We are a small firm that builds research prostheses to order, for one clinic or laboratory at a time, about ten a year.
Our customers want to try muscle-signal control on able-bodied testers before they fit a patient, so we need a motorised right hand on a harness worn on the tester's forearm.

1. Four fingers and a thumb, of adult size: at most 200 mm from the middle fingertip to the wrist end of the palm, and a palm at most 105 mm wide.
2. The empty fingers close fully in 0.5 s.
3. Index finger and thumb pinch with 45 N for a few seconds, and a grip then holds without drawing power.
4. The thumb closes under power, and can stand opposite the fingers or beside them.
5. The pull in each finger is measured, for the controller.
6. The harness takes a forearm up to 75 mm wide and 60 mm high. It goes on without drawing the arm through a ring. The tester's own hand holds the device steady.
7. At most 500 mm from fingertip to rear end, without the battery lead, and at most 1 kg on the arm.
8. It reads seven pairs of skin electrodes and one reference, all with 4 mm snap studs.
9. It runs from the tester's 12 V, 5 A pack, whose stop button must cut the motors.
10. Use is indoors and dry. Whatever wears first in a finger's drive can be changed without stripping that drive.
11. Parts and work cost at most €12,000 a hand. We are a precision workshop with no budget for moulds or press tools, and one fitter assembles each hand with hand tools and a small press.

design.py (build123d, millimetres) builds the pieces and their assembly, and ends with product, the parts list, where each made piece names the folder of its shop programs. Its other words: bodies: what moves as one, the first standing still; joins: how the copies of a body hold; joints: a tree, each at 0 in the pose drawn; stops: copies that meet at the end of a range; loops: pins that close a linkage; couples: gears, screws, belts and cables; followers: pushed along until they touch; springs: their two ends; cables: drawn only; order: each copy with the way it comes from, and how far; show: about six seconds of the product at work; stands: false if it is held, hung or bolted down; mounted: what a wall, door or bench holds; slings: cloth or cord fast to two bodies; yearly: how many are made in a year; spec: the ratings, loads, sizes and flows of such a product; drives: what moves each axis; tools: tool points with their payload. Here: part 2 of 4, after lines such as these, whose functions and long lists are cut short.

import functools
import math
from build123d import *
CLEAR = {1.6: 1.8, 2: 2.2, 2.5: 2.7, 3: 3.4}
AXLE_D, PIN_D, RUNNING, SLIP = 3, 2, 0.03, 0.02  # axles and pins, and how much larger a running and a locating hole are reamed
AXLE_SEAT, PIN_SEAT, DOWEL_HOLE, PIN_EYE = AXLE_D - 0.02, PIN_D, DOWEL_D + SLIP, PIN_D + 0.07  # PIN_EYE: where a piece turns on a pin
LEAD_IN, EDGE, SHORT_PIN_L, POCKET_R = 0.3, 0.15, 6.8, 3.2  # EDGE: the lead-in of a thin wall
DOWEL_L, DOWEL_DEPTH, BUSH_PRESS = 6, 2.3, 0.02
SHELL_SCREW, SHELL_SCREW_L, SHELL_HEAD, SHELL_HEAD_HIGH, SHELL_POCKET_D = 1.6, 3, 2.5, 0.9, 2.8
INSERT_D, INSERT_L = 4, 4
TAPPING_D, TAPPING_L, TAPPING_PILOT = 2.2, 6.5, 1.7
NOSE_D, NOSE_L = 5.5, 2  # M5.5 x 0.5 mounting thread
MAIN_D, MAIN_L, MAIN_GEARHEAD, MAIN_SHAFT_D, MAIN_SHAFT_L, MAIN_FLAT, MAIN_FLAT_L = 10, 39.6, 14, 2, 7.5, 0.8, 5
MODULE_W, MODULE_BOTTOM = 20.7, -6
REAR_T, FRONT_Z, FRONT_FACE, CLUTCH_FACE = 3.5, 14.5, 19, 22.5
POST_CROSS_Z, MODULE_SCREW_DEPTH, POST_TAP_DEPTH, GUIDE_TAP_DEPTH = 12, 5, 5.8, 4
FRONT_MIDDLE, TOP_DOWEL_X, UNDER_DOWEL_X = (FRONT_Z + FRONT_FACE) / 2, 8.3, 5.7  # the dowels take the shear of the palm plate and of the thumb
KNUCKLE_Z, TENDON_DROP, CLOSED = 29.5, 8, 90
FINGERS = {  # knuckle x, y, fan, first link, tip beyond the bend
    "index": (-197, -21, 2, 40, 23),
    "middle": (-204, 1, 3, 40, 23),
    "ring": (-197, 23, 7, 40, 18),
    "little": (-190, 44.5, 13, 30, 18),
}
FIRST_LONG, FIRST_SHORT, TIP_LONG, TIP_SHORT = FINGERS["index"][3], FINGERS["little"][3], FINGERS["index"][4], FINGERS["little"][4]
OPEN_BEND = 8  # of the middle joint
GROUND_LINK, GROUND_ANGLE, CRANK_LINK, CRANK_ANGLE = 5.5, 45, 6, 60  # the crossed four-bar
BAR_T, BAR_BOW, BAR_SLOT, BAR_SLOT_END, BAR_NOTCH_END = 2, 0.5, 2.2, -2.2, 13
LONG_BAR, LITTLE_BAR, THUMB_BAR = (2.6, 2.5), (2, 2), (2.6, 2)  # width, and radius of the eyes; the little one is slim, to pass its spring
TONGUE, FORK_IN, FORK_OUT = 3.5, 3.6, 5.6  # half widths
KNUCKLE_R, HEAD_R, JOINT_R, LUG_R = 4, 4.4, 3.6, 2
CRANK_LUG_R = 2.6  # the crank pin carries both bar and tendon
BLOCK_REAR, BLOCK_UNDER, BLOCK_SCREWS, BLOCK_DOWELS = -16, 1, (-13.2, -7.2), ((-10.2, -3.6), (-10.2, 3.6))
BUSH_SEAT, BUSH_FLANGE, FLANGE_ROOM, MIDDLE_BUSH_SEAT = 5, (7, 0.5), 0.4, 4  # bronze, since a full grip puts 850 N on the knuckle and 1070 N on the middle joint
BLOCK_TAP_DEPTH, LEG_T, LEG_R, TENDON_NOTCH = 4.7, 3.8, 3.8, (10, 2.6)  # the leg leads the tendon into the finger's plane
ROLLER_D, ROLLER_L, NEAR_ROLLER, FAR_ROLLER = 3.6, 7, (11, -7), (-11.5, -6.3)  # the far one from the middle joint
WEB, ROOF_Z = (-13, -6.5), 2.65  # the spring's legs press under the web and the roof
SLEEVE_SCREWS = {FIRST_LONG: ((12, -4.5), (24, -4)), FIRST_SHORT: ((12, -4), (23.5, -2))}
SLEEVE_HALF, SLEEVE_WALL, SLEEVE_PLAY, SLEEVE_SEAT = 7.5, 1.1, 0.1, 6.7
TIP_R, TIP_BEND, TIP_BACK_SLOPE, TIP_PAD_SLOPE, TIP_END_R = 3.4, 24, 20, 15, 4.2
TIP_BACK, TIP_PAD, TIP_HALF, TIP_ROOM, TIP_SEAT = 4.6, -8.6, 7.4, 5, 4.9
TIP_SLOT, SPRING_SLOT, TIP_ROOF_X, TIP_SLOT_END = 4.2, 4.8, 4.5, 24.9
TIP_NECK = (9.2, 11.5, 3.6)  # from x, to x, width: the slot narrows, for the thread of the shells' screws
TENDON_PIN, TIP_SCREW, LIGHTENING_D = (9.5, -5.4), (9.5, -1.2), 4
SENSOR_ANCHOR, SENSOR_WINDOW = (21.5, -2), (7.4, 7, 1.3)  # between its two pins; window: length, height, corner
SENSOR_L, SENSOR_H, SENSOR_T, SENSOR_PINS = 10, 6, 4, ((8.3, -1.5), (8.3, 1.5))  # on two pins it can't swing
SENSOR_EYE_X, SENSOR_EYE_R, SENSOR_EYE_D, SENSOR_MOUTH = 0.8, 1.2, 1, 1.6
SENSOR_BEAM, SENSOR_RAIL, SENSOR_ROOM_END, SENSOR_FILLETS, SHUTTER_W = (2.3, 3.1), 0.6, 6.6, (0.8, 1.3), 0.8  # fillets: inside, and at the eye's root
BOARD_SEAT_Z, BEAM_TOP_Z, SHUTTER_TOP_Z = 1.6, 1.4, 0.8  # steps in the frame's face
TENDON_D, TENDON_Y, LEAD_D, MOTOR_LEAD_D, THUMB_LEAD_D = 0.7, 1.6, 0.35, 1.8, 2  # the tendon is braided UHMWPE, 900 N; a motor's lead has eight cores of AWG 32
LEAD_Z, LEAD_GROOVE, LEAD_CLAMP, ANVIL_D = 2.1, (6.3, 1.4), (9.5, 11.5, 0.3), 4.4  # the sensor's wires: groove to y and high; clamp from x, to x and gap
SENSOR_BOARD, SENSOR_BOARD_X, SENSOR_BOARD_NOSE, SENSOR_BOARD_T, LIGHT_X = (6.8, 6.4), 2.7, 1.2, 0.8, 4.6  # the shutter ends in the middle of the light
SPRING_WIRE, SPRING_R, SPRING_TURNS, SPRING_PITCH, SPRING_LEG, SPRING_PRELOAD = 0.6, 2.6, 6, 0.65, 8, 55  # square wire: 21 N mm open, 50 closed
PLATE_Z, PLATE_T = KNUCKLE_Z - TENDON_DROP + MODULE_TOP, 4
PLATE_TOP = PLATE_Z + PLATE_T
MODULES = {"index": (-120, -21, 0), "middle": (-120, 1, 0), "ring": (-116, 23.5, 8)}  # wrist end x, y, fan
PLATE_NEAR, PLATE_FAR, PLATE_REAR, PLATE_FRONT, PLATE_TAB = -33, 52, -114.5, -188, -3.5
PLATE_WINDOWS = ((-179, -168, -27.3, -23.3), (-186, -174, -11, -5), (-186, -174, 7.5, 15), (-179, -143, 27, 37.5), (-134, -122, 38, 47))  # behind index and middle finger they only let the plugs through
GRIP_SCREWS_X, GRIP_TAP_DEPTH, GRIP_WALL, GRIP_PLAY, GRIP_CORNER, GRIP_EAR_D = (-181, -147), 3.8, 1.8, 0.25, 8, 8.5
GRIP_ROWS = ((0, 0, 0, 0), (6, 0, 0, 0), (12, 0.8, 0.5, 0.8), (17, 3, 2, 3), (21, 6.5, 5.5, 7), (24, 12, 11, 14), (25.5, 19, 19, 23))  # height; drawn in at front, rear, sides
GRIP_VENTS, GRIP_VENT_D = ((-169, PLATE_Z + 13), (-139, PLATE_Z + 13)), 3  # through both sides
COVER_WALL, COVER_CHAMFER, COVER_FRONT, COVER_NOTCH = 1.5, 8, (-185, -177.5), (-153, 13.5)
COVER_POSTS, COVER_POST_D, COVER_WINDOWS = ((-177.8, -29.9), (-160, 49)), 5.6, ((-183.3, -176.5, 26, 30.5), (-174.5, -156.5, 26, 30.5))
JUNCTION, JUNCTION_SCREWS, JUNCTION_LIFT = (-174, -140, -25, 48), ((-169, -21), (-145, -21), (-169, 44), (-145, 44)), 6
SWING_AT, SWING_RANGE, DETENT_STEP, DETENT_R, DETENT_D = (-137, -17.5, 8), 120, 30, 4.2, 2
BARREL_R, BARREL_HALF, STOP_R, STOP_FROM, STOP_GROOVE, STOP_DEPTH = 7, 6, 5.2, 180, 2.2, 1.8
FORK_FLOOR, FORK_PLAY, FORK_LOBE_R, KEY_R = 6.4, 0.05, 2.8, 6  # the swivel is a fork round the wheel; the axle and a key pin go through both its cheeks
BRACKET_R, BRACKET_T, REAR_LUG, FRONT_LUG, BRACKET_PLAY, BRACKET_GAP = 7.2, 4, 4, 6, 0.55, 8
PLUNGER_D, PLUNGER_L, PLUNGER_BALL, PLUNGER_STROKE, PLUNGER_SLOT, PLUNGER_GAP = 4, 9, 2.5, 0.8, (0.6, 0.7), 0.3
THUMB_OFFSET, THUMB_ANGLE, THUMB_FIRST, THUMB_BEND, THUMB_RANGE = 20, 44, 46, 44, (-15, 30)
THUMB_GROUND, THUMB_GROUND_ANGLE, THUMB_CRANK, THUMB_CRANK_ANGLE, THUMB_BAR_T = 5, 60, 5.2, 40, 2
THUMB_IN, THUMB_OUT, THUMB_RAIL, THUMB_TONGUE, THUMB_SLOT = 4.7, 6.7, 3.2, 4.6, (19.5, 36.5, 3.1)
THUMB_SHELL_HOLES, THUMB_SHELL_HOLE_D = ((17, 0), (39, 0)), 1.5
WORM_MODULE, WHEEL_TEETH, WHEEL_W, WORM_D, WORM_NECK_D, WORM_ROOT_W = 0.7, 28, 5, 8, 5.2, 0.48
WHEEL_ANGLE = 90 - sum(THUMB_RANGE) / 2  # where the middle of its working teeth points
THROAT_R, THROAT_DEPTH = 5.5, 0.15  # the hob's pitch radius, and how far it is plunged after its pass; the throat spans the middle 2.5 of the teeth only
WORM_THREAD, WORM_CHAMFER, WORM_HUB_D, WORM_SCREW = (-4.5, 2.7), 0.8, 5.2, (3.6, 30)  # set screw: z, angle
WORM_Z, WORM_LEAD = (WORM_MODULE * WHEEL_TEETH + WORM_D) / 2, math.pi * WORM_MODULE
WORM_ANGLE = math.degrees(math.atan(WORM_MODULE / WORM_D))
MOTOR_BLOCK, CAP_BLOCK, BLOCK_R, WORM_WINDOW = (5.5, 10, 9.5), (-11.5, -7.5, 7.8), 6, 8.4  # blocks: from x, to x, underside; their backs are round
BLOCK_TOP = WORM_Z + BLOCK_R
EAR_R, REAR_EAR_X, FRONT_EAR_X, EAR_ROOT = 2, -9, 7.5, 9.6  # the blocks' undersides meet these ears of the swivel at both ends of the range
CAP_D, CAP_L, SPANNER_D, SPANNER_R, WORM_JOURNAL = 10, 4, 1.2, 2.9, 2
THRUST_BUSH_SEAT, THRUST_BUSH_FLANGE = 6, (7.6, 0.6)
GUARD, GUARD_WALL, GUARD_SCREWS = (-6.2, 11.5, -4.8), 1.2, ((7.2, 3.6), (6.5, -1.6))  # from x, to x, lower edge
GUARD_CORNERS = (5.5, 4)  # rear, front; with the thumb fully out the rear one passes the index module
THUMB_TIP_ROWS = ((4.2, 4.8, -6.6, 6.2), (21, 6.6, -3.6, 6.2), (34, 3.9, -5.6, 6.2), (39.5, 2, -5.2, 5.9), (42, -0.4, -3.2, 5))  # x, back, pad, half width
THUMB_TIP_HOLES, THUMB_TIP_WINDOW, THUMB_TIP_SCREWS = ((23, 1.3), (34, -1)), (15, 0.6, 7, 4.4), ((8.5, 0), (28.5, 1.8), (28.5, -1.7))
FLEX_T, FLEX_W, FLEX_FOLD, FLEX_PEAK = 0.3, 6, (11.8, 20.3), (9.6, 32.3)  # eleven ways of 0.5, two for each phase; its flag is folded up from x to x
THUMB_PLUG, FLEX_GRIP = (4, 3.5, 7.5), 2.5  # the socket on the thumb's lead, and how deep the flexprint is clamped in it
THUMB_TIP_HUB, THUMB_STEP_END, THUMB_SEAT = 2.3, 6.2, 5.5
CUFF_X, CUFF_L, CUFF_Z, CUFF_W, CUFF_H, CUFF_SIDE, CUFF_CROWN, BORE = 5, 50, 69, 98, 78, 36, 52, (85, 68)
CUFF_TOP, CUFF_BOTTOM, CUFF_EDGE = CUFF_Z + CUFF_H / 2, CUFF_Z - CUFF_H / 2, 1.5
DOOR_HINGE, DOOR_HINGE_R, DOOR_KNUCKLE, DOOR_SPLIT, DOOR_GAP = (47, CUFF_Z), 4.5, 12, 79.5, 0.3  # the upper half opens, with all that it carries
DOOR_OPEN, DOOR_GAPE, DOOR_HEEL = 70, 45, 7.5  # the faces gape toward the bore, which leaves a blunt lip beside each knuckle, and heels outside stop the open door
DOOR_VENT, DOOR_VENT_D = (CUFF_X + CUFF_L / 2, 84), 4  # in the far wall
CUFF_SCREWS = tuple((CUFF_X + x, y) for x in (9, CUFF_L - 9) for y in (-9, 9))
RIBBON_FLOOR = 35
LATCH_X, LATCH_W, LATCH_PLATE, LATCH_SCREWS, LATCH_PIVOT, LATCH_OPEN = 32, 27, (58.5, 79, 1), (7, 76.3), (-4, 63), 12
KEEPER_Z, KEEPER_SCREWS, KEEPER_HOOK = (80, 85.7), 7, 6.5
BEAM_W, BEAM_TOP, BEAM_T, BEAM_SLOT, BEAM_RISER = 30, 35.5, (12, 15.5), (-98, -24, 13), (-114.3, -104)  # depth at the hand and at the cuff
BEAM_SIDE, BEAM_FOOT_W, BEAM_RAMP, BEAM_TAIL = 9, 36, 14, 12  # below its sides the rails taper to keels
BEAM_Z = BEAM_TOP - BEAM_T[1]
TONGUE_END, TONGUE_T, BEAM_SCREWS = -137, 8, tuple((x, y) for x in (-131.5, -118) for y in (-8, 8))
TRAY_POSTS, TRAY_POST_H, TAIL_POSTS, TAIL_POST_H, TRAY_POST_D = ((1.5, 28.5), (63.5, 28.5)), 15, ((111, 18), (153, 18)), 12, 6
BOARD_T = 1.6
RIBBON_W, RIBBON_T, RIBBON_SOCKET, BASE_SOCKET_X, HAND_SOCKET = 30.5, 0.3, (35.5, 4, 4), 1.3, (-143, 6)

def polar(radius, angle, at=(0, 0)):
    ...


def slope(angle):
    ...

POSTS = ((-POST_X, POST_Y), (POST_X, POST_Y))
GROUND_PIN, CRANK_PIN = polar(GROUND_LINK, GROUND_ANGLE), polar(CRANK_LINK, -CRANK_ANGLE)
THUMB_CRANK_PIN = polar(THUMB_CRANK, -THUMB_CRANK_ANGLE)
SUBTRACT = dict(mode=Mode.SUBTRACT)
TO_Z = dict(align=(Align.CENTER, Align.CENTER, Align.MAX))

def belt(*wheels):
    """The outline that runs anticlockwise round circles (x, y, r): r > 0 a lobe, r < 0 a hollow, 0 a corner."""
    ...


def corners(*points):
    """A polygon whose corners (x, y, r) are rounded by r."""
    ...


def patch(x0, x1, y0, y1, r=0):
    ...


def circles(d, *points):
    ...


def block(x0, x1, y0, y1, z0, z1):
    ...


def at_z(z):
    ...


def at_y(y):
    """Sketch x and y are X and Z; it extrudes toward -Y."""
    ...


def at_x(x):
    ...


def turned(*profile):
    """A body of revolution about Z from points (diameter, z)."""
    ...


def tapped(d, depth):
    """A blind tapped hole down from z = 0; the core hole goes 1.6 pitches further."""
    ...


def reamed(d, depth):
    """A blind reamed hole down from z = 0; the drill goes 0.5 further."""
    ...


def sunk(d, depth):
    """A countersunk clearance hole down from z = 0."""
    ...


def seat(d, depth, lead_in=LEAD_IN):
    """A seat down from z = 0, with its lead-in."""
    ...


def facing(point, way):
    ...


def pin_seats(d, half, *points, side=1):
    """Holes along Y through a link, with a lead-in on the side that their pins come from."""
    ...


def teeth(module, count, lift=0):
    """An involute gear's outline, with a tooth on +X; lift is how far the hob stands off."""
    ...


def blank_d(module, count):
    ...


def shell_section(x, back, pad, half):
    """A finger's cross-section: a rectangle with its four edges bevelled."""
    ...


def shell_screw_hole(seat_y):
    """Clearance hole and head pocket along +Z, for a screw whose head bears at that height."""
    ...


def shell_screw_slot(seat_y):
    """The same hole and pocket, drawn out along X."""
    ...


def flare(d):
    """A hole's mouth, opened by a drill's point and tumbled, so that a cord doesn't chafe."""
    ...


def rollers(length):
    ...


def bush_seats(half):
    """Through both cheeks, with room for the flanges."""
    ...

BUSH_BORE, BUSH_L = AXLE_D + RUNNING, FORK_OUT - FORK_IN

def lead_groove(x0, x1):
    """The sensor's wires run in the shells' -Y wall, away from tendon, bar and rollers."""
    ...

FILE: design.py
def sleeve(length):
    near, far = rollers(length)
    skin = SLEEVE_WALL + SLEEVE_PLAY
    back = lambda x: HEAD_R + (JOINT_R - HEAD_R) * (x + HEAD_R - 1) / (length + HEAD_R - 1)
    pad = lambda x: near[1] - LUG_R + (far[1] - near[1]) * (x - near[0]) / (far[0] - near[0])
    ends = (0, length + 4)
    with BuildPart() as shell:
        loft([shell_section(x, back(x) + skin + 0.2, pad(x) - skin, SLEEVE_HALF) for x in ends], ruled=True)
        extrude(Plane.XZ * corners((1.5, 8), (1.5, -2.5), (9, -11), (length - 10.6, -11), (length - 6, -6.2), (length + 0.5, -3.7), (length + 3.3, -0.5, 2), (length + 0.5, 8)),
                SLEEVE_HALF + 1, both=True, mode=Mode.INTERSECT)  # mitred, so that the finger can close
        extrude(Plane.XZ * corners(*[(x, pad(x) - SLEEVE_PLAY) for x in ends], *[(x, back(x) + SLEEVE_PLAY) for x in ends[::-1]]), FORK_OUT + SLEEVE_PLAY, both=True, **SUBTRACT)
        extrude(patch(-5, GROUND_LINK + 1.6, -FORK_IN - 0.2, FORK_IN + 0.2, 1), 10, **SUBTRACT)  # the knuckle's lobe rises through this notch
        extrude(patch(0, BAR_NOTCH_END, -BAR_SLOT / 2 - 0.2, BAR_SLOT / 2 + 0.2, 1), 10, **SUBTRACT)  # and the bar through this one
        extrude(patch(0, TENDON_NOTCH[0], -TENDON_NOTCH[1], TENDON_NOTCH[1], 1), -15, **SUBTRACT)  # for the tendon of the closed finger
        extrude(Plane.XZ * circles(AXLE_D + 0.3, (length, 0)), SLEEVE_HALF, both=True, **SUBTRACT)
        extrude(Plane.XZ * circles(ANVIL_D, (length, 0)), SLEEVE_HALF, **SUBTRACT)  # the press's anvil bears on the link, not on the resin
        add(lead_groove(*ends), **SUBTRACT)
        with Locations(*[facing((x, 0, z), (0, side, 0)) for x, z in SLEEVE_SCREWS[length] for side in (-1, 1)]):
            add(shell_screw_hole(SLEEVE_SEAT), **SUBTRACT)
    return shell.part


def make_sleeve():
    return sleeve(FIRST_LONG)


def make_little_sleeve():
    return sleeve(FIRST_SHORT)


def crank_pin(length):
    """The bar's far pin, seen from the knuckle, with the finger open."""
    return polar(CRANK_LINK, -CRANK_ANGLE - OPEN_BEND, (length, 0))


def bar_length(length):
    return math.dist(GROUND_PIN, crank_pin(length))


def bar_outline(span, wide, eye):
    with BuildSketch() as sketch:
        with BuildLine():
            for side in (-1, 1):
                ThreePointArc((0, side * wide / 2), (span / 2, BAR_BOW + side * wide / 2), (span, side * wide / 2))
            for x in (0, span):
                Line((x, -wide / 2), (x, wide / 2))
        make_face()
        add(circles(2 * eye, (0, 0), (span, 0)))
        fillet([v for v in sketch.vertices() if 0.5 < v.X < span - 0.5 and abs(v.Y) > 0.5], 2)
    return sketch.sketch


def bar(span, size, thickness):
    with BuildPart() as link:
        extrude(bar_outline(span, *size), thickness)
        extrude(circles(PIN_EYE, (0, 0), (span, 0)), thickness, **SUBTRACT)
    return link.part


def make_bar():
    return bar(bar_length(FIRST_LONG), LONG_BAR, BAR_T)


def make_little_bar():
    return bar(bar_length(FIRST_SHORT), LITTLE_BAR, BAR_T)


def make_roller():
    with BuildPart() as roller:
        Cylinder(ROLLER_D / 2, ROLLER_L)
        chamfer(roller.edges().filter_by(GeomType.CIRCLE), LEAD_IN)
        Hole(PIN_EYE / 2)
    return roller.part


def tip_end(tip):
    run = tip - 6
    return TIP_BEND + run, (TIP_BACK + TIP_PAD) / 2 - run * slope((TIP_BACK_SLOPE + TIP_PAD_SLOPE) / 2)


def tip_holes(tip):
    """Lightening holes, and the shells' screws."""
    end, inner = tip_end(tip), (TIP_SLOT_END + 3.6, -3.4)
    return (inner, end), (TIP_SCREW, ((inner[0] + end[0]) / 2, (inner[1] + end[1]) / 2 - 2.2))


def tip_outline(tip, more=0):
    pad = TENDON_PIN[1] - LUG_R
    return belt((0, 0, TIP_R + more), (*CRANK_PIN, CRANK_LUG_R + more), *[(x, pad - 6, -6 + more) for x in (TENDON_PIN[0], TIP_BEND)], (*tip_end(tip), TIP_END_R + more), (TIP_BEND - 1, TIP_R - 6, 6 + more))


SENSOR_TILT = math.degrees(math.atan2(SENSOR_ANCHOR[1] - CRANK_PIN[1] - (PIN_D + TENDON_D) / 2, SENSOR_ANCHOR[0] - CRANK_PIN[0]))  # in line with the tendon, which comes over the crank pin
SENSOR = Pos(*SENSOR_ANCHOR) * Rot(0, 0, SENSOR_TILT) * Pos(-SENSOR_PINS[0][0], 0)


def on_sensor(x, y):
    """A point of the sensor, in the tip link's plane."""
    return tuple((SENSOR * Pos(x, y)).position)[:2]


TIP_PINS = (CRANK_PIN, TENDON_PIN, *[on_sensor(*at) for at in SENSOR_PINS])


def tip_slots():
    """In plan: the rooms of spring and sensor with the neck between them, and the part that goes through."""
    rooms = ((-TIP_R - 2, TIP_NECK[0], SPRING_SLOT), (TIP_NECK[1], TIP_SLOT_END, TIP_SLOT), (0, TIP_SLOT_END - 2, TIP_NECK[2]), (-TIP_R - 2, TIP_ROOF_X, SPRING_SLOT))
    return [patch(x0, x1, -wide / 2, wide / 2, 1.65) for x0, x1, wide in rooms]


def sensor_window():
    long, high, corner = SENSOR_WINDOW
    return SENSOR * patch(SENSOR_BOARD_X - long / 2, SENSOR_BOARD_X + long / 2, -high / 2, high / 2, corner)


def tip_link(tip):
    (lightening, screws), (*rooms, through) = tip_holes(tip), tip_slots()
    with BuildPart() as link:
        extrude(Plane.XZ * tip_outline(tip), TONGUE, both=True)
        for room in rooms:
            extrude(at_z(ROOF_Z) * room, -15, **SUBTRACT)
        extrude(through, 5, **SUBTRACT)
        extrude(Plane.XZ * sensor_window(), TONGUE, both=True, **SUBTRACT)
        add(pin_seats(MIDDLE_BUSH_SEAT, TONGUE, (0, 0)) + pin_seats(PIN_SEAT, TONGUE, *TIP_PINS), **SUBTRACT)
        for d, points in ((LIGHTENING_D, lightening), (SHELL_SCREW, screws)):
            extrude(Plane.XZ * circles(d, *points), TONGUE, both=True, **SUBTRACT)
    return link.part


def make_long_tip_link():
    return tip_link(TIP_LONG)


def make_short_tip_link():
    return tip_link(TIP_SHORT)


def half_shell(rows, outline, rear, link_half, room, screws, seat_y, side, slotted=()):
    """One half of a fingertip, on the +Y or -Y side of its link."""
    with BuildPart() as shell:
        loft([shell_section(*row) for row in rows], ruled=True)
        extrude(Plane.XZ * outline, room, both=True, **SUBTRACT)
        extrude(Plane.XZ * rear, 10, both=True, **SUBTRACT)
        split(bisect_by=Plane.XZ, keep=Keep.BOTTOM)
        extrude(at_y(room + 0.1) * circles(SHELL_HEAD + 1.9, *screws), room + 0.1 - link_half)
        with Locations(*[facing((x, 0, z), (0, 1, 0)) for x, z in screws if (x, z) not in slotted]):
            add(shell_screw_hole(seat_y), **SUBTRACT)
        for x, z in slotted:
            add(Pos(x, 0, z) * Rot(-90, 0, 0) * shell_screw_slot(seat_y), **SUBTRACT)
        if side < 0:
            mirror(about=Plane.XZ, mode=Mode.REPLACE)
    return shell.part


def tip_shell(tip, side):
    back, pad = (lambda run: TIP_BACK - run * slope(TIP_BACK_SLOPE)), (lambda run: TIP_PAD - run * slope(TIP_PAD_SLOPE))
    rows = ((2, TIP_BACK, TIP_PAD, TIP_HALF), (TIP_BEND, TIP_BACK, TIP_PAD, TIP_HALF - 0.1), (TIP_BEND + tip - 5, back(tip - 5), pad(tip - 5), TIP_HALF - 0.3),
            (TIP_BEND + tip - 1.6, back(tip - 1.6) - 0.5, pad(tip - 5), TIP_HALF - 0.8), (TIP_BEND + tip, back(tip) - 2.4, pad(tip - 5) + 1.6, TIP_HALF - 2))
    rear = corners((0, 6), (0, -10), (10.4, -10), (6.6, -6), (4.2, 0.5), (2.2, 6))
    (x0, x1, gap), high = LEAD_CLAMP, LEAD_GROOVE[1]
    with BuildPart() as shell:
        add(half_shell(rows, tip_outline(tip, 0.15), rear, TONGUE, TIP_ROOM - 0.4, tip_holes(tip)[1], TIP_SEAT, side))
        if side < 0:
            add(lead_groove(0, x0 - 2), **SUBTRACT)
            add(block(x0, x1, -TIP_ROOM, -TONGUE - gap, LEAD_Z - high / 2, LEAD_Z + high / 2))  # it clamps the wires on the link, and relieves their solder joints
    return shell.part


def make_long_tip_shell_left():
    return tip_shell(TIP_LONG, 1)


def make_long_tip_shell_right():
    return tip_shell(TIP_LONG, -1)


def make_short_tip_shell_left():
    return tip_shell(TIP_SHORT, 1)


def make_short_tip_shell_right():
    return tip_shell(TIP_SHORT, -1)


SENSOR_INSIDE, SENSOR_EYE_Z = SENSOR_H / 2 - SENSOR_RAIL, (BEAM_TOP_Z - SENSOR_T / 2) / 2


def sensor_board_outline(more=0):
    """More lengthens and widens it."""
    (long, wide), nose = SENSOR_BOARD, SENSOR_BOARD_NOSE
    half = ((-long / 2 - more, wide / 2 + more, 1.1), (long / 2 - nose - more, wide / 2 + more), (long / 2, wide / 2 - nose))
    return corners(*[(x, -y, *r) for x, y, *r in half], *half[::-1])


def sensor_steps():
    """In plan, with their floors: the board's seat, the relief that keeps beam and eye clear of the board, and the step over the shutter."""
    between_rails = lambda x: patch(x, SENSOR_ROOM_END, -SENSOR_INSIDE, SENSOR_INSIDE, SENSOR_FILLETS[0])
    return ((Pos(SENSOR_BOARD_X, 0) * sensor_board_outline(1), BOARD_SEAT_Z), (between_rails(SENSOR_EYE_X - 3 * SENSOR_EYE_R), BEAM_TOP_Z), (between_rails(SENSOR_BEAM[1]), SHUTTER_TOP_Z))


def make_sensor_frame():
    """The tendon pulls at the eye and bows the beam: 600 N draw the shutter's edge about 0.01 through the 0.3 wide light, with 525 MPa in the tempered steel's fillets."""
    half, inside, shutter, (back, front), (r, root) = SENSOR_H / 2, SENSOR_INSIDE, SHUTTER_W / 2, SENSOR_BEAM, SENSOR_FILLETS
    side = ((SENSOR_EYE_X, SENSOR_EYE_R, 0), (back, SENSOR_EYE_R, root), (back, half, 0.4), (SENSOR_L, half, 0.4))
    room = ((LIGHT_X, shutter, 0), (front, shutter, r), (front, inside, r), (SENSOR_ROOM_END, inside, r))
    with BuildPart() as frame:
        with BuildSketch():
            add(corners(*[(x, -y, r) for x, y, r in side], *side[::-1]))
            add(circles(2 * SENSOR_EYE_R, (SENSOR_EYE_X, 0)))
            add(corners(*[(x, -y, r) for x, y, r in room], *room[::-1]), **SUBTRACT)  # milled, not wire-eroded
            add(circles(PIN_EYE, *SENSOR_PINS), **SUBTRACT)
        extrude(amount=SENSOR_T / 2, both=True)
        for plan, floor in sensor_steps():
            extrude(at_z(floor) * plan, SENSOR_T, **SUBTRACT)
        extrude(Plane.XZ * circles(SENSOR_EYE_D, (SENSOR_EYE_X, SENSOR_EYE_Z)), half, both=True, **SUBTRACT)
        with Locations(*[facing((SENSOR_EYE_X, hand * SENSOR_EYE_R, SENSOR_EYE_Z), (0, hand, 0)) for hand in (-1, 1)]):
            add(flare(SENSOR_MOUTH), **SUBTRACT)
    return frame.part


def make_sensor_board():
    """The bevels of its nose butt on the steps of the frame's rails, which sets the light on the shutter's edge. It touches nothing else."""
    with BuildPart() as board:
        extrude(sensor_board_outline(), SENSOR_BOARD_T)
    return board.part


def make_photointerrupter():
    with BuildPart() as part:
        Box(1.4, 2.8, 1.8, **TO_Z)
        add(block(-1, 1, -0.6, 0.6, -2, -0.6), **SUBTRACT)
    return part.part


def spring_path():
    """The wire's centre line, coiled about Z: the rear leg's tip, the coil's ends, the front leg's tip."""
    turns = SPRING_TURNS + OPEN_BEND / 360
    start, end = Vector(0, SPRING_R, -turns * SPRING_PITCH / 2), Vector(*polar(SPRING_R, 90 - OPEN_BEND), turns * SPRING_PITCH / 2)
    return start - Vector(SPRING_LEG, 0), start, end, end + Vector(*polar(SPRING_LEG, -OPEN_BEND))


def make_finger_spring():
    (rear, start, end, front), leg = spring_path(), SPRING_WIRE / 2 - 0.01
    with BuildPart() as spring:
        with BuildSketch(at_z(start.Z - SPRING_WIRE / 2)):
            Circle(SPRING_R + SPRING_WIRE / 2)
            Circle(SPRING_R - SPRING_WIRE / 2, **SUBTRACT)
        extrude(amount=end.Z - start.Z + SPRING_WIRE)
        for root, tip in ((start, rear), (end, front)):
            extrude(Plane(root, x_dir=(0, 0, 1), z_dir=tip - root) * patch(-leg, leg, -leg, leg), SPRING_LEG)
    return spring.part


# Where the fingers, modules and thumb lie


def knuckle(finger):
    x, y, fan = FINGERS[finger][:3]
    return Pos(x, y, KNUCKLE_Z) * Rot(0, 0, 180 - fan)


def middle_joint(finger):
    return knuckle(finger) * Pos(FINGERS[finger][3], 0, 0) * Rot(0, OPEN_BEND, 0)


def module(name):
    x, y, fan = MODULES[name]
    return Pos(x, y, KNUCKLE_Z - TENDON_DROP) * Rot(0, 0, -fan) * Location(Plane((0, 0, 0), x_dir=(0, -1, 0), z_dir=(-1, 0, 0)))


def spot(place, x=0, y=0, z=0):
    return [round(v, 3) for v in (place * Pos(x, y, z)).position]


def way(place, x=0, y=0, z=0):
    return [round(v, 5) for v in (place * Pos(x, y, z)).position - place.position]


SWING = Location(Plane(SWING_AT, x_dir=(-1, 0, 0), z_dir=(0, -1, 0)))
THUMB = SWING * Pos(0, 0, THUMB_OFFSET) * Rot(0, -THUMB_ANGLE, 0)
THUMB_TIP = THUMB * Pos(THUMB_FIRST, 0, 0) * Rot(0, THUMB_BEND, 0)
KNUCKLE_SCREWS = [tuple(spot(knuckle(f), x)[:2]) for f in FINGERS for x in BLOCK_SCREWS]
MODULE_SCREWS = [tuple(spot(module(m), 0, 0, z)[:2]) for m in MODULES for z in (REAR_T / 2, FRONT_MIDDLE)]
PLATE_DOWELS = [tuple(spot(place, *at)[:2]) for place, at in (*[(module(m), (side * TOP_DOWEL_X, 0, FRONT_MIDDLE)) for m in MODULES for side in (-1, 1)],
                                                              *[(knuckle(f), at) for f in FINGERS for at in BLOCK_DOWELS])]
MODULE_UNDER = KNUCKLE_Z - TENDON_DROP + MODULE_BOTTOM
COVER_SCREWS = [tuple(spot(module("ring"), x, 0, POST_CROSS_Z)[:2]) for x, _ in POSTS]
BRACKET_SCREWS = [tuple(spot(module("middle"), x, 0, POST_CROSS_Z)[:2]) for x, _ in POSTS]
BRACKET = SWING * Pos(-BRACKET_PLAY, 0, 0)  # the disc springs press the swivel against the front lug
BRACKET_DOWELS = [tuple(spot(module("middle"), side * UNDER_DOWEL_X, 0, FRONT_MIDDLE)[:2]) for side in (-1, 1)]
BRACKET_HOLES, BRACKET_DOWEL_HOLES = ([(SWING_AT[0] + BRACKET_PLAY - x, SWING_AT[1] - y) for x, y in points] for points in (BRACKET_SCREWS, BRACKET_DOWELS))
GRIP_SCREW_Z = PLATE_Z + PLATE_T / 2


# Palm


def palm_outline(more=0, front=0, rear=0, sides=0):
    """The palm seen from its back; the front follows the arch of the knuckles."""
    near, far, x0, x1 = PLATE_NEAR - more + sides, PLATE_FAR + more - sides, PLATE_FRONT - more + front, PLATE_REAR + more - rear
    r = GRIP_CORNER - 3 + more + 5 * math.tanh(front / 8)
    arch = 1 - sides / (PLATE_FAR - PLATE_NEAR) * 2
    return corners((x0, near, r), (x1, near, r), (x1, far, r), (x0 + 1 * arch, far, r), (x0 - 6 * arch, (near + far) / 2 - 8 * arch, 40 * arch))


def knuckle_tab(finger, more=0):
    return Pos(0, 0, -KNUCKLE_Z) * knuckle(finger) * patch(BLOCK_REAR - 3, PLATE_TAB + more, -FORK_OUT - more, FORK_OUT + more, 1.5)


def make_palm_plate():
    with BuildPart() as plate:
        with BuildSketch(at_z(PLATE_Z)):
            add(palm_outline())
            for finger in FINGERS:
                add(knuckle_tab(finger))
            for window in PLATE_WINDOWS:
                add(patch(*window, 1.8 if window[3] - window[2] < 8 else 3.5), **SUBTRACT)
        extrude(amount=PLATE_T)
        for d, points in ((2.5, KNUCKLE_SCREWS), (2, MODULE_SCREWS)):
            with Locations(*[(x, y, PLATE_TOP) for x, y in points]):
                add(sunk(d, PLATE_T), **SUBTRACT)
        with Locations(*[(x, y, PLATE_TOP) for x, y in PLATE_DOWELS]):
            add(seat(PIN_SEAT, PLATE_T), **SUBTRACT)
        for d, points in ((3, BEAM_SCREWS), (2, JUNCTION_SCREWS + COVER_POSTS)):
            extrude(at_z(PLATE_Z) * circles(d, *points), PLATE_T, **SUBTRACT)
        with Locations(*[facing((x, y, GRIP_SCREW_Z), (0, side, 0)) for x in GRIP_SCREWS_X for y, side in ((PLATE_NEAR, -1), (PLATE_FAR, 1))]):
            add(tapped(2, GRIP_TAP_DEPTH), **SUBTRACT)
    return plate.part


GRIP_OUT = GRIP_WALL + GRIP_PLAY


def grip_ears(more=0):
    return circles(GRIP_EAR_D + 2 * more, *[(x, GRIP_SCREW_Z) for x in GRIP_SCREWS_X])


def make_grip():
    """The back cover, which the wearer holds."""
    with BuildPart() as grip:
        loft([at_z(PLATE_Z + z) * palm_outline(GRIP_OUT, *inset) for z, *inset in GRIP_ROWS])
        loft([at_z(PLATE_Z + z - GRIP_WALL * (z / GRIP_ROWS[-1][0]) ** 2 - (z == 0)) * palm_outline(GRIP_PLAY + GRIP_WALL * 0.6 * (z / GRIP_ROWS[-1][0]) ** 4, *inset) for z, *inset in GRIP_ROWS], **SUBTRACT)
        for y, side in ((PLATE_NEAR, -1), (PLATE_FAR, 1)):  # ears round the screws bear on the plate's edge
            extrude(at_y(y) * grip_ears(), GRIP_OUT, dir=(0, side, 0))
        for finger in FINGERS:
            extrude(at_z(PLATE_Z - 1) * knuckle_tab(finger, 1), PLATE_T + 1.3, **SUBTRACT)  # clear of the plate's inside corners
        add(block(PLATE_REAR - 6, PLATE_REAR + 6, -BEAM_W / 2 - 0.3, BEAM_W / 2 + 0.3, PLATE_Z - 1, PLATE_TOP + TONGUE_T + 0.3), **SUBTRACT)
        add(block(PLATE_REAR - 6, PLATE_REAR + 6, HAND_SOCKET[1] - RIBBON_W / 2 - 1.5, HAND_SOCKET[1] + RIBBON_W / 2 + 1, PLATE_Z - 1, HAND_RIBBON_Z + 1.5), **SUBTRACT)
        add(block(PLATE_REAR - 6, PLATE_REAR + 6, -27, -23, PLATE_Z - 1, PLATE_TOP + 3.4), **SUBTRACT)  # the thumb's lead
        extrude(at_y(0) * circles(CLEAR[2], *[(x, GRIP_SCREW_Z) for x in GRIP_SCREWS_X]), 60, both=True, **SUBTRACT)
        extrude(at_y(0) * circles(GRIP_VENT_D, *GRIP_VENTS), 60, both=True, **SUBTRACT)
    return grip.part


COVER_NECK = 1.5  # what the screws draw against the plate

def make_palm_cover():
    near, far, floor = PLATE_NEAR - 1, PLATE_FAR + 1, MODULE_UNDER - COVER_WALL
    section = lambda w: corners((near + w, PLATE_Z + w), (near + w, floor + COVER_CHAMFER + w / 2, 3), (near + COVER_CHAMFER + w / 2, floor + w, 3),
                                (far - COVER_CHAMFER - w / 2, floor + w, 3), (far - w, floor + COVER_CHAMFER + w / 2, 3), (far - w, PLATE_Z + w))
    with BuildPart() as cover:
        extrude(at_x(COVER_FRONT[0]) * section(0), PLATE_REAR - 3 - COVER_FRONT[0], dir=(1, 0, 0))
        extrude(at_x(COVER_FRONT[0] + 1.2) * section(COVER_WALL), 80, dir=(1, 0, 0), **SUBTRACT)
        add(block(COVER_FRONT[0] - 1, COVER_FRONT[0] + 2, near + COVER_WALL, far, KNUCKLE_Z - 3.5, PLATE_Z + 1), **SUBTRACT)  # the front wall is low, under the knuckles
        for name in ("index", "middle"):
            y = MODULES[name][1]
            add(block(COVER_FRONT[0] - 1, COVER_FRONT[0] + 2, y - TONGUE - 1.5, y + TONGUE + 1.5, KNUCKLE_Z - TENDON_DROP - LEG_R - 0.5, PLATE_Z), **SUBTRACT)
        extrude(at_z(floor - 1) * corners((COVER_FRONT[0] - 1, 13), (COVER_FRONT[0], 13), (COVER_FRONT[1], 31), (COVER_FRONT[1], far + 1), (COVER_FRONT[0] - 1, far + 1)), 30, dir=(0, 0, 1), **SUBTRACT)
        extrude(at_z(floor - 1) * patch(COVER_NOTCH[0], 0, near - 10, COVER_NOTCH[1], 3), 30, **SUBTRACT)  # thumb bracket and gears lie open
        for window in COVER_WINDOWS:
            extrude(at_y(near + COVER_WALL) * patch(*window, 0.8), COVER_WALL, **SUBTRACT)
        extrude(at_y(0) * grip_ears(0.3), far + 1, both=True, **SUBTRACT)
        extrude(at_z(floor + COVER_CHAMFER) * circles(COVER_POST_D, *COVER_POSTS), PLATE_Z - floor - COVER_CHAMFER)
        extrude(at_z(floor - 1) * circles(4.2, *COVER_POSTS), PLATE_Z - COVER_NECK - floor + 1, **SUBTRACT)
        extrude(at_z(floor) * circles(CLEAR[2], *COVER_POSTS), PLATE_Z - floor, **SUBTRACT)
        extrude(at_z(floor) * circles(CLEAR[2], *COVER_SCREWS), COVER_WALL, **SUBTRACT)
    return cover.part


def make_junction_board():
    with BuildPart() as board:
        extrude(patch(*JUNCTION, 2), BOARD_T)
        extrude(circles(CLEAR[2], *JUNCTION_SCREWS), BOARD_T, **SUBTRACT)
    return board.part


JUNCTION_Z = PLATE_TOP + JUNCTION_LIFT
HAND_RIBBON_Z = JUNCTION_Z + BOARD_T + 1


# Thumb

LUG_FACE = BARREL_HALF + BRACKET_PLAY
DETENTS, STOP_PIN = [polar(DETENT_R, a) for a in range(0, SWING_RANGE + 1, DETENT_STEP)], polar(STOP_R, STOP_FROM)


BRACKET_TOP, BRACKET_TAIL, BRACKET_ENDS = SWING_AT[2] - MODULE_UNDER, BRACKET_HOLES[0][1] - 3.5, (-LUG_FACE - REAR_LUG, LUG_FACE + FRONT_LUG)


def bracket_pockets():
    """In plan: the swivel's gap, the room for the screw heads, and the corner that is cut off."""
    rear, front = BRACKET_ENDS
    gap = patch(-LUG_FACE, LUG_FACE, -BRACKET_GAP, BRACKET_R + 4, POCKET_R)
    heads = corners((rear - 4, BRACKET_TAIL - 4, POCKET_R), (LUG_FACE, BRACKET_TAIL - 4, POCKET_R), (LUG_FACE, 0, POCKET_R), (-LUG_FACE, 0, POCKET_R), (-LUG_FACE, -BRACKET_GAP), (rear - 4, -BRACKET_GAP, POCKET_R))
    return gap, heads, corners((0, BRACKET_TAIL), (front, BRACKET_TAIL), (front, -BRACKET_R - 6))


def make_thumb_bracket():
    top, tail, (rear, front), (gap, heads, corner) = BRACKET_TOP, BRACKET_TAIL, BRACKET_ENDS, bracket_pockets()
    with BuildPart() as bracket:
        extrude(at_x(rear) * belt((0, 0, BRACKET_R), (top, 2, 0), (top, tail, 0), (top + BRACKET_T, tail, 0), (top + BRACKET_T + POCKET_R, -BRACKET_R - POCKET_R - 0.1, -POCKET_R)), front - rear)
        for plan, floor in ((gap, top), (heads, top + BRACKET_T), (corner, top)):
            extrude(at_y(floor) * plan, 20, dir=(0, 1, 0), **SUBTRACT)
        extrude(at_y(0) * circles(CLEAR[2], *BRACKET_HOLES), 10, **SUBTRACT)
        add([facing((x, top + BRACKET_T, z), (0, 1, 0)) * seat(PIN_SEAT, BRACKET_T) for x, z in BRACKET_DOWEL_HOLES], **SUBTRACT)
        add([facing((front, *at), (1, 0, 0)) * seat(d, FRONT_LUG) for at, d in (((0, 0), AXLE_SEAT), (STOP_PIN, PIN_SEAT))], **SUBTRACT)
        extrude(at_x(rear) * circles(CAP_D, (0, 0)), REAR_LUG, **SUBTRACT)  # the disc springs go in through this thread
        extrude(at_x(LUG_FACE) * circles(PLUNGER_D, DETENTS[0]), FRONT_LUG, **SUBTRACT)
    return bracket.part


def stop_groove():
    """The stop pin meets its ends."""
    spare = math.degrees((STOP_GROOVE - PIN_D) / 2 / STOP_R)
    with BuildSketch() as sketch:
        SlotArc(Edge.make_three_point_arc(*[polar(STOP_R, STOP_FROM + a) for a in (spare, SWING_RANGE / 2, SWING_RANGE - spare)]), STOP_GROOVE)
    return sketch.sketch


def stop_ear(x, under, angle):
    """The lobe that touches a block's underside when the thumb's base has turned by that angle."""
    along = polar(x, THUMB_ANGLE - angle, (0, THUMB_OFFSET))
    return *polar(under - EAR_R, THUMB_ANGLE - angle + 90, along), EAR_R


def tongue_outline():
    rear, front = stop_ear(REAR_EAR_X, CAP_BLOCK[2], THUMB_RANGE[0]), stop_ear(FRONT_EAR_X, MOTOR_BLOCK[2], THUMB_RANGE[1])
    return belt((-BARREL_HALF, -BARREL_R - 1, 0), (BARREL_HALF, -BARREL_R - 1, 0), (BARREL_HALF + POCKET_R, EAR_ROOT, -POCKET_R), front,
                (0, THUMB_OFFSET, BARREL_HALF), rear, (-BARREL_HALF - POCKET_R, EAR_ROOT, -POCKET_R))


FORK_HALF, FORK_TIP, KEY_PIN = WHEEL_W / 2 + FORK_PLAY, THUMB_OFFSET + 2 * BARREL_R, (0, THUMB_OFFSET - KEY_R)


def short_cheek():
    """The -Y cheek ends in a lobe round the axle, and the bar lies beyond it."""
    return belt((-BARREL_HALF, EAR_ROOT, 0), (BARREL_HALF, EAR_ROOT, 0), (0, THUMB_OFFSET, FORK_LOBE_R))


def make_swivel():
    """A full pinch puts 50 MPa on the seats of axle and key pin."""
    with BuildPart() as swivel:
        with BuildSketch(Plane.YZ) as section:
            Circle(BARREL_R)
            add(patch(-THUMB_TONGUE, THUMB_TONGUE, 0, FORK_TIP))
            fillet([section.vertices().sort_by_distance((side * THUMB_TONGUE, BARREL_R, 0))[0] for side in (-1, 1)], POCKET_R)
            add(patch(-FORK_HALF, FORK_HALF, FORK_FLOOR, FORK_TIP + WHEEL_W, WHEEL_W / 2), **SUBTRACT)
        extrude(amount=2 * BARREL_HALF, both=True)
        extrude(Plane.XZ * tongue_outline(), 10, both=True, mode=Mode.INTERSECT)
        with BuildSketch(Plane.XZ):
            add(patch(-FORK_TIP, FORK_TIP, EAR_ROOT, FORK_TIP))
            add(short_cheek(), **SUBTRACT)
        extrude(amount=BARREL_R, **SUBTRACT)
        extrude(Plane.YZ * circles(BUSH_BORE, (0, 0)), BARREL_HALF, both=True, **SUBTRACT)
        add(pin_seats(AXLE_SEAT, THUMB_TONGUE, (0, THUMB_OFFSET), KEY_PIN), **SUBTRACT)
        extrude(at_x(BARREL_HALF) * stop_groove(), STOP_DEPTH, dir=(-1, 0, 0), **SUBTRACT)
        with Locations(*[facing((BARREL_HALF, y, z), (1, 0, 0)) for y, z in DETENTS]):
            add(turned((0, 0), (DETENT_D, 0), (0, -DETENT_D / 2)), **SUBTRACT)
    return swivel.part


def thumb_channel():
    """The room between the cheeks, in plan: all of it, and the deeper part for the wheel."""
    return [patch(x0, x1, -THUMB_IN, THUMB_IN, POCKET_R) for x0, x1 in ((CAP_BLOCK[0] - 4, THUMB_FIRST + 7), (CAP_BLOCK[1], MOTOR_BLOCK[1] + 5))]


def round_back(more=0):
    """The frame, seen along the worm."""
    half, top = THUMB_OUT + more, BLOCK_TOP + more
    return corners((-half, -2 * HEAD_R), (half, -2 * HEAD_R), (half, top, BLOCK_R + more), (-half, top, BLOCK_R + more))


def make_thumb_frame():
    (cap0, cap1, cap_under), (nose0, nose1, nose_under) = CAP_BLOCK, MOTOR_BLOCK
    with BuildPart() as frame:
        with BuildSketch(Plane.XZ):
            add(belt((0, 0, HEAD_R), (nose1, -THUMB_RAIL - 3, -3), (THUMB_FIRST, 0, THUMB_RAIL), (nose1 + 1.7, THUMB_RAIL + 1.7, -1.7), (nose1 - 0.5, BLOCK_TOP - 0.5, 0.5), (cap0 + 0.5, BLOCK_TOP - 0.5, 0.5), (cap0 + 2, cap_under, 2)))
            add(patch(cap1, nose0, WORM_WINDOW, BLOCK_TOP + 5, 1.7), **SUBTRACT)
            add(patch(*THUMB_SLOT[:2], -THUMB_SLOT[2] / 2, THUMB_SLOT[2] / 2, THUMB_SLOT[2] / 2 - 0.02), **SUBTRACT)
        extrude(amount=THUMB_OUT, both=True)
        extrude(Plane.YZ * round_back(), 2 * THUMB_FIRST, both=True, mode=Mode.INTERSECT)
        for room, roof in zip(thumb_channel(), (cap_under, nose_under)):
            extrude(at_z(roof) * room, -15, **SUBTRACT)
        add(bush_seats(THUMB_OUT) + pin_seats(AXLE_SEAT, THUMB_OUT, (THUMB_FIRST, 0)), **SUBTRACT)
        for d, points in ((SHELL_SCREW, GUARD_SCREWS), (THUMB_SHELL_HOLE_D, THUMB_SHELL_HOLES)):
            extrude(Plane.XZ * circles(d, *points), THUMB_OUT, both=True, **SUBTRACT)
        for d, x0, x1 in ((CAP_D, cap0, cap1 + 2), (THRUST_BUSH_SEAT, nose0 - 2, nose0 + WORM_JOURNAL), (NOSE_D, nose0, nose1 + 2)):
            extrude(at_x(x0) * circles(d, (0, WORM_Z)), x1 - x0, **SUBTRACT)
    return frame.part


WORM_REAR, WORM_FRONT, WORM_BORE_END = CAP_BLOCK[1] - WORM_JOURNAL, MOTOR_BLOCK[0] + WORM_JOURNAL - 0.2, MOTOR_BLOCK[1] - NOSE_L - MAIN_SHAFT_L - 0.5
WORM_JOURNAL_D, WORM_SHOULDER = AXLE_D, MOTOR_BLOCK[0] - THRUST_BUSH_FLANGE[1]
WORM_ROOT_D, WORM_OUT_D = WORM_D - 2.5 * WORM_MODULE, blank_d(WORM_MODULE, 0) + WORM_D


def worm_rear(d=WORM_JOURNAL_D):
    start = WORM_THREAD[0]
    return (d - 2 * LEAD_IN, WORM_REAR), (d, WORM_REAR + LEAD_IN), (d, CAP_BLOCK[1]), (WORM_NECK_D, CAP_BLOCK[1]), (WORM_NECK_D, start), (WORM_OUT_D, start + WORM_CHAMFER)


def worm_front(d=WORM_JOURNAL_D):
    end = WORM_THREAD[1]
    return (d - 2 * EDGE, WORM_FRONT), (d, WORM_FRONT - EDGE), (d, WORM_SHOULDER), (WORM_HUB_D, WORM_SHOULDER), (WORM_HUB_D, end), (WORM_OUT_D, end - WORM_CHAMFER)


def make_worm():
    """One start, right-handed; a groove's middle lies on +X at z = 0."""
    top, first = WORM_OUT_D / 2 + 0.1, -3 * WORM_LEAD
    mouth = WORM_ROOT_W / 2 + (top - WORM_ROOT_D / 2) * slope(20)
    with BuildPart() as groove:
        with BuildLine() as path:
            Helix(WORM_LEAD, WORM_LEAD, WORM_D / 2)
        with BuildSketch(Plane.XZ):
            Polygon((WORM_ROOT_D / 2, -WORM_ROOT_W / 2), (top, -mouth), (top, mouth), (WORM_ROOT_D / 2, WORM_ROOT_W / 2), align=None)
        sweep(path=path.line, is_frenet=True)
    with BuildPart() as worm:
        add(turned((0, WORM_REAR), *worm_rear(), *worm_front()[::-1], (0, WORM_FRONT)))
        for turn in range(6):
            with Locations((0, 0, first + turn * WORM_LEAD)):
                add(groove.part, **SUBTRACT)
        with Locations((0, 0, WORM_FRONT)):
            add(reamed(MAIN_SHAFT_D + RUNNING, WORM_FRONT - WORM_BORE_END), **SUBTRACT)
        extrude(Plane((0, 0, WORM_SCREW[0]), z_dir=(*polar(1, WORM_SCREW[1]), 0)) * circles(1.6, (0, 0)), WORM_HUB_D, both=True, **SUBTRACT)
    return worm.part


WHEEL_KEY, WHEEL_BAR_PIN = polar(KEY_R, -90 - THUMB_ANGLE - WHEEL_ANGLE), polar(THUMB_GROUND, THUMB_GROUND_ANGLE - WHEEL_ANGLE)


def throat(z):
    """How much shallower the wheel's teeth are beside its middle."""
    return min(THROAT_R - math.sqrt(THROAT_R ** 2 - z ** 2), THROAT_DEPTH)


def make_worm_wheel():
    """Bronze under the hardened worm, throated, run in and greased: the rated torque puts 80 N on its teeth, and a full pinch 455 N at rest."""
    with BuildPart() as wheel:
        for z in (WHEEL_W * k / 4 for k in range(-2, 3)):
            twist = math.degrees(z * slope(WORM_ANGLE) / (WORM_MODULE * WHEEL_TEETH / 2))
            with BuildSketch(at_z(z)):
                add(Rot(0, 0, twist) * teeth(WORM_MODULE, WHEEL_TEETH, throat(z)))
        loft()
        extrude(circles(AXLE_D + SLIP, (0, 0), WHEEL_KEY), WHEEL_W, both=True, **SUBTRACT)
        with Locations((*WHEEL_BAR_PIN, WHEEL_W / 2)):
            add(seat(PIN_SEAT, WHEEL_W), **SUBTRACT)
    return wheel.part


def thrust_bush_profile():
    d, (flange, high), end = THRUST_BUSH_SEAT + BUSH_PRESS, THRUST_BUSH_FLANGE, WORM_JOURNAL - 0.2
    return (d - 2 * LEAD_IN, end), (d, end - LEAD_IN), (d, 0), (flange, 0), (flange, -high)


def make_thrust_bush():
    """Its flange passes the worm's 455 N on to the face of the motor's block"""
    profile = thrust_bush_profile()
    with BuildPart() as bush:
        add(turned((BUSH_BORE, profile[0][1]), *profile, (BUSH_BORE, profile[-1][1])))
    return bush.part


def make_bearing_cap():
    """One is the worm's rear bearing and takes up its end play; the other carries the swing's pivot and loads the disc springs. z = 0 is the face for the pin spanner."""
    with BuildPart() as cap:
        add(turned((0, 0), (CAP_D - 0.8, 0), (CAP_D, 0.4), (CAP_D, CAP_L - LEAD_IN), (CAP_D - 2 * LEAD_IN, CAP_L), (0, CAP_L)))
        extrude(circles(BUSH_BORE, (0, 0)), CAP_L, **SUBTRACT)
        extrude(circles(SPANNER_D, (-SPANNER_R, 0), (SPANNER_R, 0)), CAP_L, **SUBTRACT)
    return cap.part


GUARD_PLAY = 0.05
GUARD_HALF, GUARD_TOP = THUMB_OUT + GUARD_PLAY + GUARD_WALL, BLOCK_TOP + GUARD_PLAY + GUARD_WALL
THUMB_PLUG_AT = (GUARD[0] + THUMB_PLUG[0] / 2, (FLEX_T - FLEX_W) / 2, GUARD_TOP)


def make_worm_guard():
    (x0, x1, low), (rear_r, front_r), (long, wide, _), y = GUARD, GUARD_CORNERS, THUMB_PLUG, THUMB_PLUG_AT[1]
    with BuildPart() as guard:
        extrude(at_x(x0) * round_back(GUARD_PLAY + GUARD_WALL), x1 - x0)
        add(block(x0, x0 + long, y - wide / 2, 0, WORM_Z, GUARD_TOP))  # the socket's seat
        extrude(Plane.XZ * corners((x0, low, rear_r), (x1, low, front_r), (x1, GUARD_TOP + 1), (x0, GUARD_TOP + 1)), 10, both=True, mode=Mode.INTERSECT)
        extrude(at_x(x0) * round_back(GUARD_PLAY), x1 - x0, **SUBTRACT)
        with Locations(*[facing((x, side * GUARD_HALF, z), (0, side, 0)) for x, z in GUARD_SCREWS for side in (-1, 1)]):
            add(sunk(SHELL_SCREW, GUARD_WALL), **SUBTRACT)
    return guard.part


def thumb_bar_ends():
    """Seen from the thumb's base joint."""
    return polar(THUMB_GROUND, THUMB_GROUND_ANGLE), polar(THUMB_CRANK, -THUMB_CRANK_ANGLE - THUMB_BEND, (THUMB_FIRST, 0))


def make_thumb_bar():
    return bar(math.dist(*thumb_bar_ends()), THUMB_BAR, THUMB_BAR_T)


def thumb_tip_outline(more=0):
    return belt((0, 0, THUMB_RAIL - 0.1 + more), (*THUMB_CRANK_PIN, LUG_R + more), (7, -3.1, LUG_R + more), (21, -12.3, -10 + more), (34, -1.7, 2.7 + more), (37.5, -1.6, 2.3 + more), (21, 1.4, 4 + more))


def make_thumb_tip_link():
    x, z, long, high = THUMB_TIP_WINDOW
    with BuildPart() as link:
        extrude(Plane.XZ * thumb_tip_outline(), THUMB_TONGUE, both=True)
        with BuildSketch(at_y(-THUMB_TONGUE + THUMB_BAR_T + 0.1)):  # the bar lies in this step
            add(patch(-6, THUMB_STEP_END, -8, 6))
            Circle(THUMB_TIP_HUB, **SUBTRACT)
        extrude(amount=THUMB_BAR_T + 0.1, **SUBTRACT)
        extrude(Plane.XZ * patch(x - long / 2, x + long / 2, z - high / 2, z + high / 2, 1.7), THUMB_TONGUE, both=True, **SUBTRACT)
        add(pin_seats(PIN_SEAT, THUMB_TONGUE, THUMB_CRANK_PIN), **SUBTRACT)
        for d, points in ((AXLE_D + RUNNING, [(0, 0)]), (LIGHTENING_D, THUMB_TIP_HOLES), (SHELL_SCREW, THUMB_TIP_SCREWS)):
            extrude(Plane.XZ * circles(d, *points), THUMB_TONGUE, both=True, **SUBTRACT)
    return link.part


def thumb_shell(side):
    return half_shell(THUMB_TIP_ROWS, thumb_tip_outline(0.15), corners((0, -9), (6.5, -9), (4.5, -3), (0, -3)), THUMB_TONGUE, THUMB_TONGUE + 0.1, THUMB_TIP_SCREWS, THUMB_SEAT, side,
                      slotted=THUMB_TIP_SCREWS[:1])


def make_thumb_shell_left():
    return thumb_shell(1)


def make_thumb_shell_right():
    return thumb_shell(-1)


# Harness


def insert_hole():
    return turned((0, 0), (INSERT_D, 0), (INSERT_D, -INSERT_L), (CLEAR[3], -INSERT_L), (CLEAR[3], -INSERT_L - 3), (0, -INSERT_L - 3))


def make_beam():
    """45 N at the fingertips bend it with 13 N m at the cuff: 22 MPa there, 27 in the rails and 24 in the tongue."""
    (front, back), rear, foot, top = BEAM_RISER, CUFF_X + CUFF_L + BEAM_TAIL, CUFF_X - 2 * BEAM_RAMP, PLATE_TOP + TONGUE_T
    near = ((TONGUE_END, -BEAM_W / 2, 3), (foot, -BEAM_W / 2, 20), (CUFF_X - BEAM_RAMP, -BEAM_FOOT_W / 2, 20), (rear, -BEAM_FOOT_W / 2, 4))
    with BuildPart() as beam:
        extrude(Plane.XZ * corners((front, BEAM_TOP - BEAM_T[0], 2), (CUFF_X - BEAM_RAMP, BEAM_Z), (rear, BEAM_Z), (rear, CUFF_BOTTOM), (CUFF_X - 2, CUFF_BOTTOM, 8), (CUFF_X - BEAM_RAMP, BEAM_TOP, 8),
                                   (back, BEAM_TOP, 5), (back, top, 5), (TONGUE_END, top), (TONGUE_END, PLATE_TOP), (front, PLATE_TOP)), BEAM_FOOT_W / 2, both=True)
        extrude(corners(*near, *[(x, -y, r) for x, y, r in near[::-1]]), top, mode=Mode.INTERSECT)
        for side in (-1, 1):
            bevel = lambda out: corners(*[(side * (BEAM_W / 2 + out + y), BEAM_TOP - BEAM_SIDE + z) for y, z in ((6, 6), (-7, -7), (6, -7))])
            loft([at_x(x) * bevel(out) for x, out in ((front, 0), (foot, 0), (CUFF_X, BEAM_FOOT_W - BEAM_W + 4))], ruled=True, **SUBTRACT)
        extrude(patch(*BEAM_SLOT[:2], -BEAM_SLOT[2] / 2, BEAM_SLOT[2] / 2, 5), top, **SUBTRACT)
        with Locations(*[(x, y, top) for x, y in BEAM_SCREWS]):
            add(sunk(3, TONGUE_T), **SUBTRACT)
        with Locations(*[facing((x, y, BEAM_Z), (0, 0, -1)) for x, y in CUFF_SCREWS]):
            add(sunk(3, CUFF_BOTTOM - BEAM_Z), **SUBTRACT)
    return beam.part


@functools.cache
def cuff_ring():
    w, h, side, crown = CUFF_W / 2, CUFF_H / 2, CUFF_SIDE / 2, CUFF_CROWN / 2
    with BuildPart() as ring:
        with BuildSketch(at_x(CUFF_X)):
            with Locations((0, CUFF_Z)):
                add(corners((w, -side, 3), (w, side, 3), (crown, h, 3), (-crown, h, 3), (-w, side, 3), (-w, -side, 3), (-crown, -h, 3), (crown, -h, 3)))
                Ellipse(BORE[0] / 2, BORE[1] / 2, **SUBTRACT)
        extrude(amount=CUFF_L)
        chamfer([edge for face in ring.faces().filter_by(Axis.X) for edge in face.edges()], CUFF_EDGE / 2)
        add(block(CUFF_X, CUFF_X + CUFF_L, -RIBBON_W / 2 - 1, RIBBON_W / 2 + 1, RIBBON_FLOOR, CUFF_Z - 20), **SUBTRACT)  # the ribbon's bed
    return ring.part


def cuff_half(side, split):
    """What belongs to the upper (1) or the lower (-1) half; split is its face's height at the latch."""
    inward, outward = polar(12, 180 - side * DOOR_GAPE, DOOR_HINGE), polar(20, side * DOOR_OPEN / 2, DOOR_HINGE)
    edge = CUFF_Z + side * CUFF_H
    return corners(DOOR_HINGE, inward, (0, split), (-CUFF_W, split), (-CUFF_W, edge), (outward[0], edge), outward)


def heel(side):
    return corners(DOOR_HINGE, polar(DOOR_HEEL, side * DOOR_OPEN / 2, DOOR_HINGE), (DOOR_HINGE[0], DOOR_HINGE[1] + side * 2 * DOOR_HEEL))


def pilot_hole():
    return turned((0, 0), (TAPPING_PILOT, 0), (TAPPING_PILOT, -TAPPING_L), (0, -TAPPING_L))


def make_cuff():
    with BuildPart() as cuff:
        add(cuff_ring())
        extrude(at_x(CUFF_X) * cuff_half(-1, DOOR_SPLIT), CUFF_L, dir=(1, 0, 0), mode=Mode.INTERSECT)
        extrude(at_x(CUFF_X + CUFF_EDGE) * heel(-1), CUFF_L - 2 * CUFF_EDGE, dir=(1, 0, 0))
        extrude(at_x(CUFF_X) * circles(2 * DOOR_HINGE_R, DOOR_HINGE), CUFF_L)
        extrude(at_x(CUFF_X + DOOR_KNUCKLE) * circles(2 * (DOOR_HINGE_R + DOOR_GAP), DOOR_HINGE), CUFF_L - 2 * DOOR_KNUCKLE, **SUBTRACT)
        extrude(at_x(CUFF_X) * circles(AXLE_D + 0.1, DOOR_HINGE), CUFF_L, **SUBTRACT)  # the pin is bonded
        with Locations(*[facing((x, y, CUFF_BOTTOM), (0, 0, -1)) for x, y in CUFF_SCREWS]):
            add(insert_hole(), **SUBTRACT)
        with Locations(*[facing((LATCH_X + x, -CUFF_W / 2, LATCH_SCREWS[1]), (0, -1, 0)) for x in (-LATCH_SCREWS[0], LATCH_SCREWS[0])]):
            add(pilot_hole(), **SUBTRACT)
    return cuff.part


KEEPER_SCREW_Z = (KEEPER_Z[0] + KEEPER_Z[1]) / 2


def make_cuff_door():
    with BuildPart() as door:
        add(cuff_ring())
        extrude(at_x(CUFF_X) * cuff_half(1, DOOR_SPLIT), CUFF_L, dir=(1, 0, 0), mode=Mode.INTERSECT)
        extrude(at_x(CUFF_X + CUFF_EDGE) * heel(1), CUFF_L - 2 * CUFF_EDGE, dir=(1, 0, 0))
        extrude(at_x(CUFF_X + CUFF_L / 2) * circles(2 * DOOR_HINGE_R, DOOR_HINGE), CUFF_L / 2, both=True)
        for x in (CUFF_X, CUFF_X + CUFF_L):
            extrude(at_x(x) * circles(2 * (DOOR_HINGE_R + DOOR_GAP), DOOR_HINGE), DOOR_KNUCKLE + DOOR_GAP, both=True, **SUBTRACT)
        extrude(at_x(CUFF_X) * circles(AXLE_D + DOOR_GAP, DOOR_HINGE), CUFF_L, **SUBTRACT)
        extrude(at_y(CUFF_W) * circles(DOOR_VENT_D, DOOR_VENT), CUFF_W, **SUBTRACT)
        with Locations(*[(x, y, CUFF_TOP) for x, y in CUFF_SCREWS]):
            add(insert_hole(), **SUBTRACT)
        with Locations(*[facing((LATCH_X + x, -CUFF_W / 2, KEEPER_SCREW_Z), (0, -1, 0)) for x in (-KEEPER_SCREWS, KEEPER_SCREWS)]):
            add(pilot_hole(), **SUBTRACT)
    return door.part


BASE_SCREWS = [(x, side * y) for x, y in TRAY_POSTS for side in (-1, 1)]
EMG_SCREWS = [(x, side * y) for x, y in TAIL_POSTS for side in (-1, 1)]
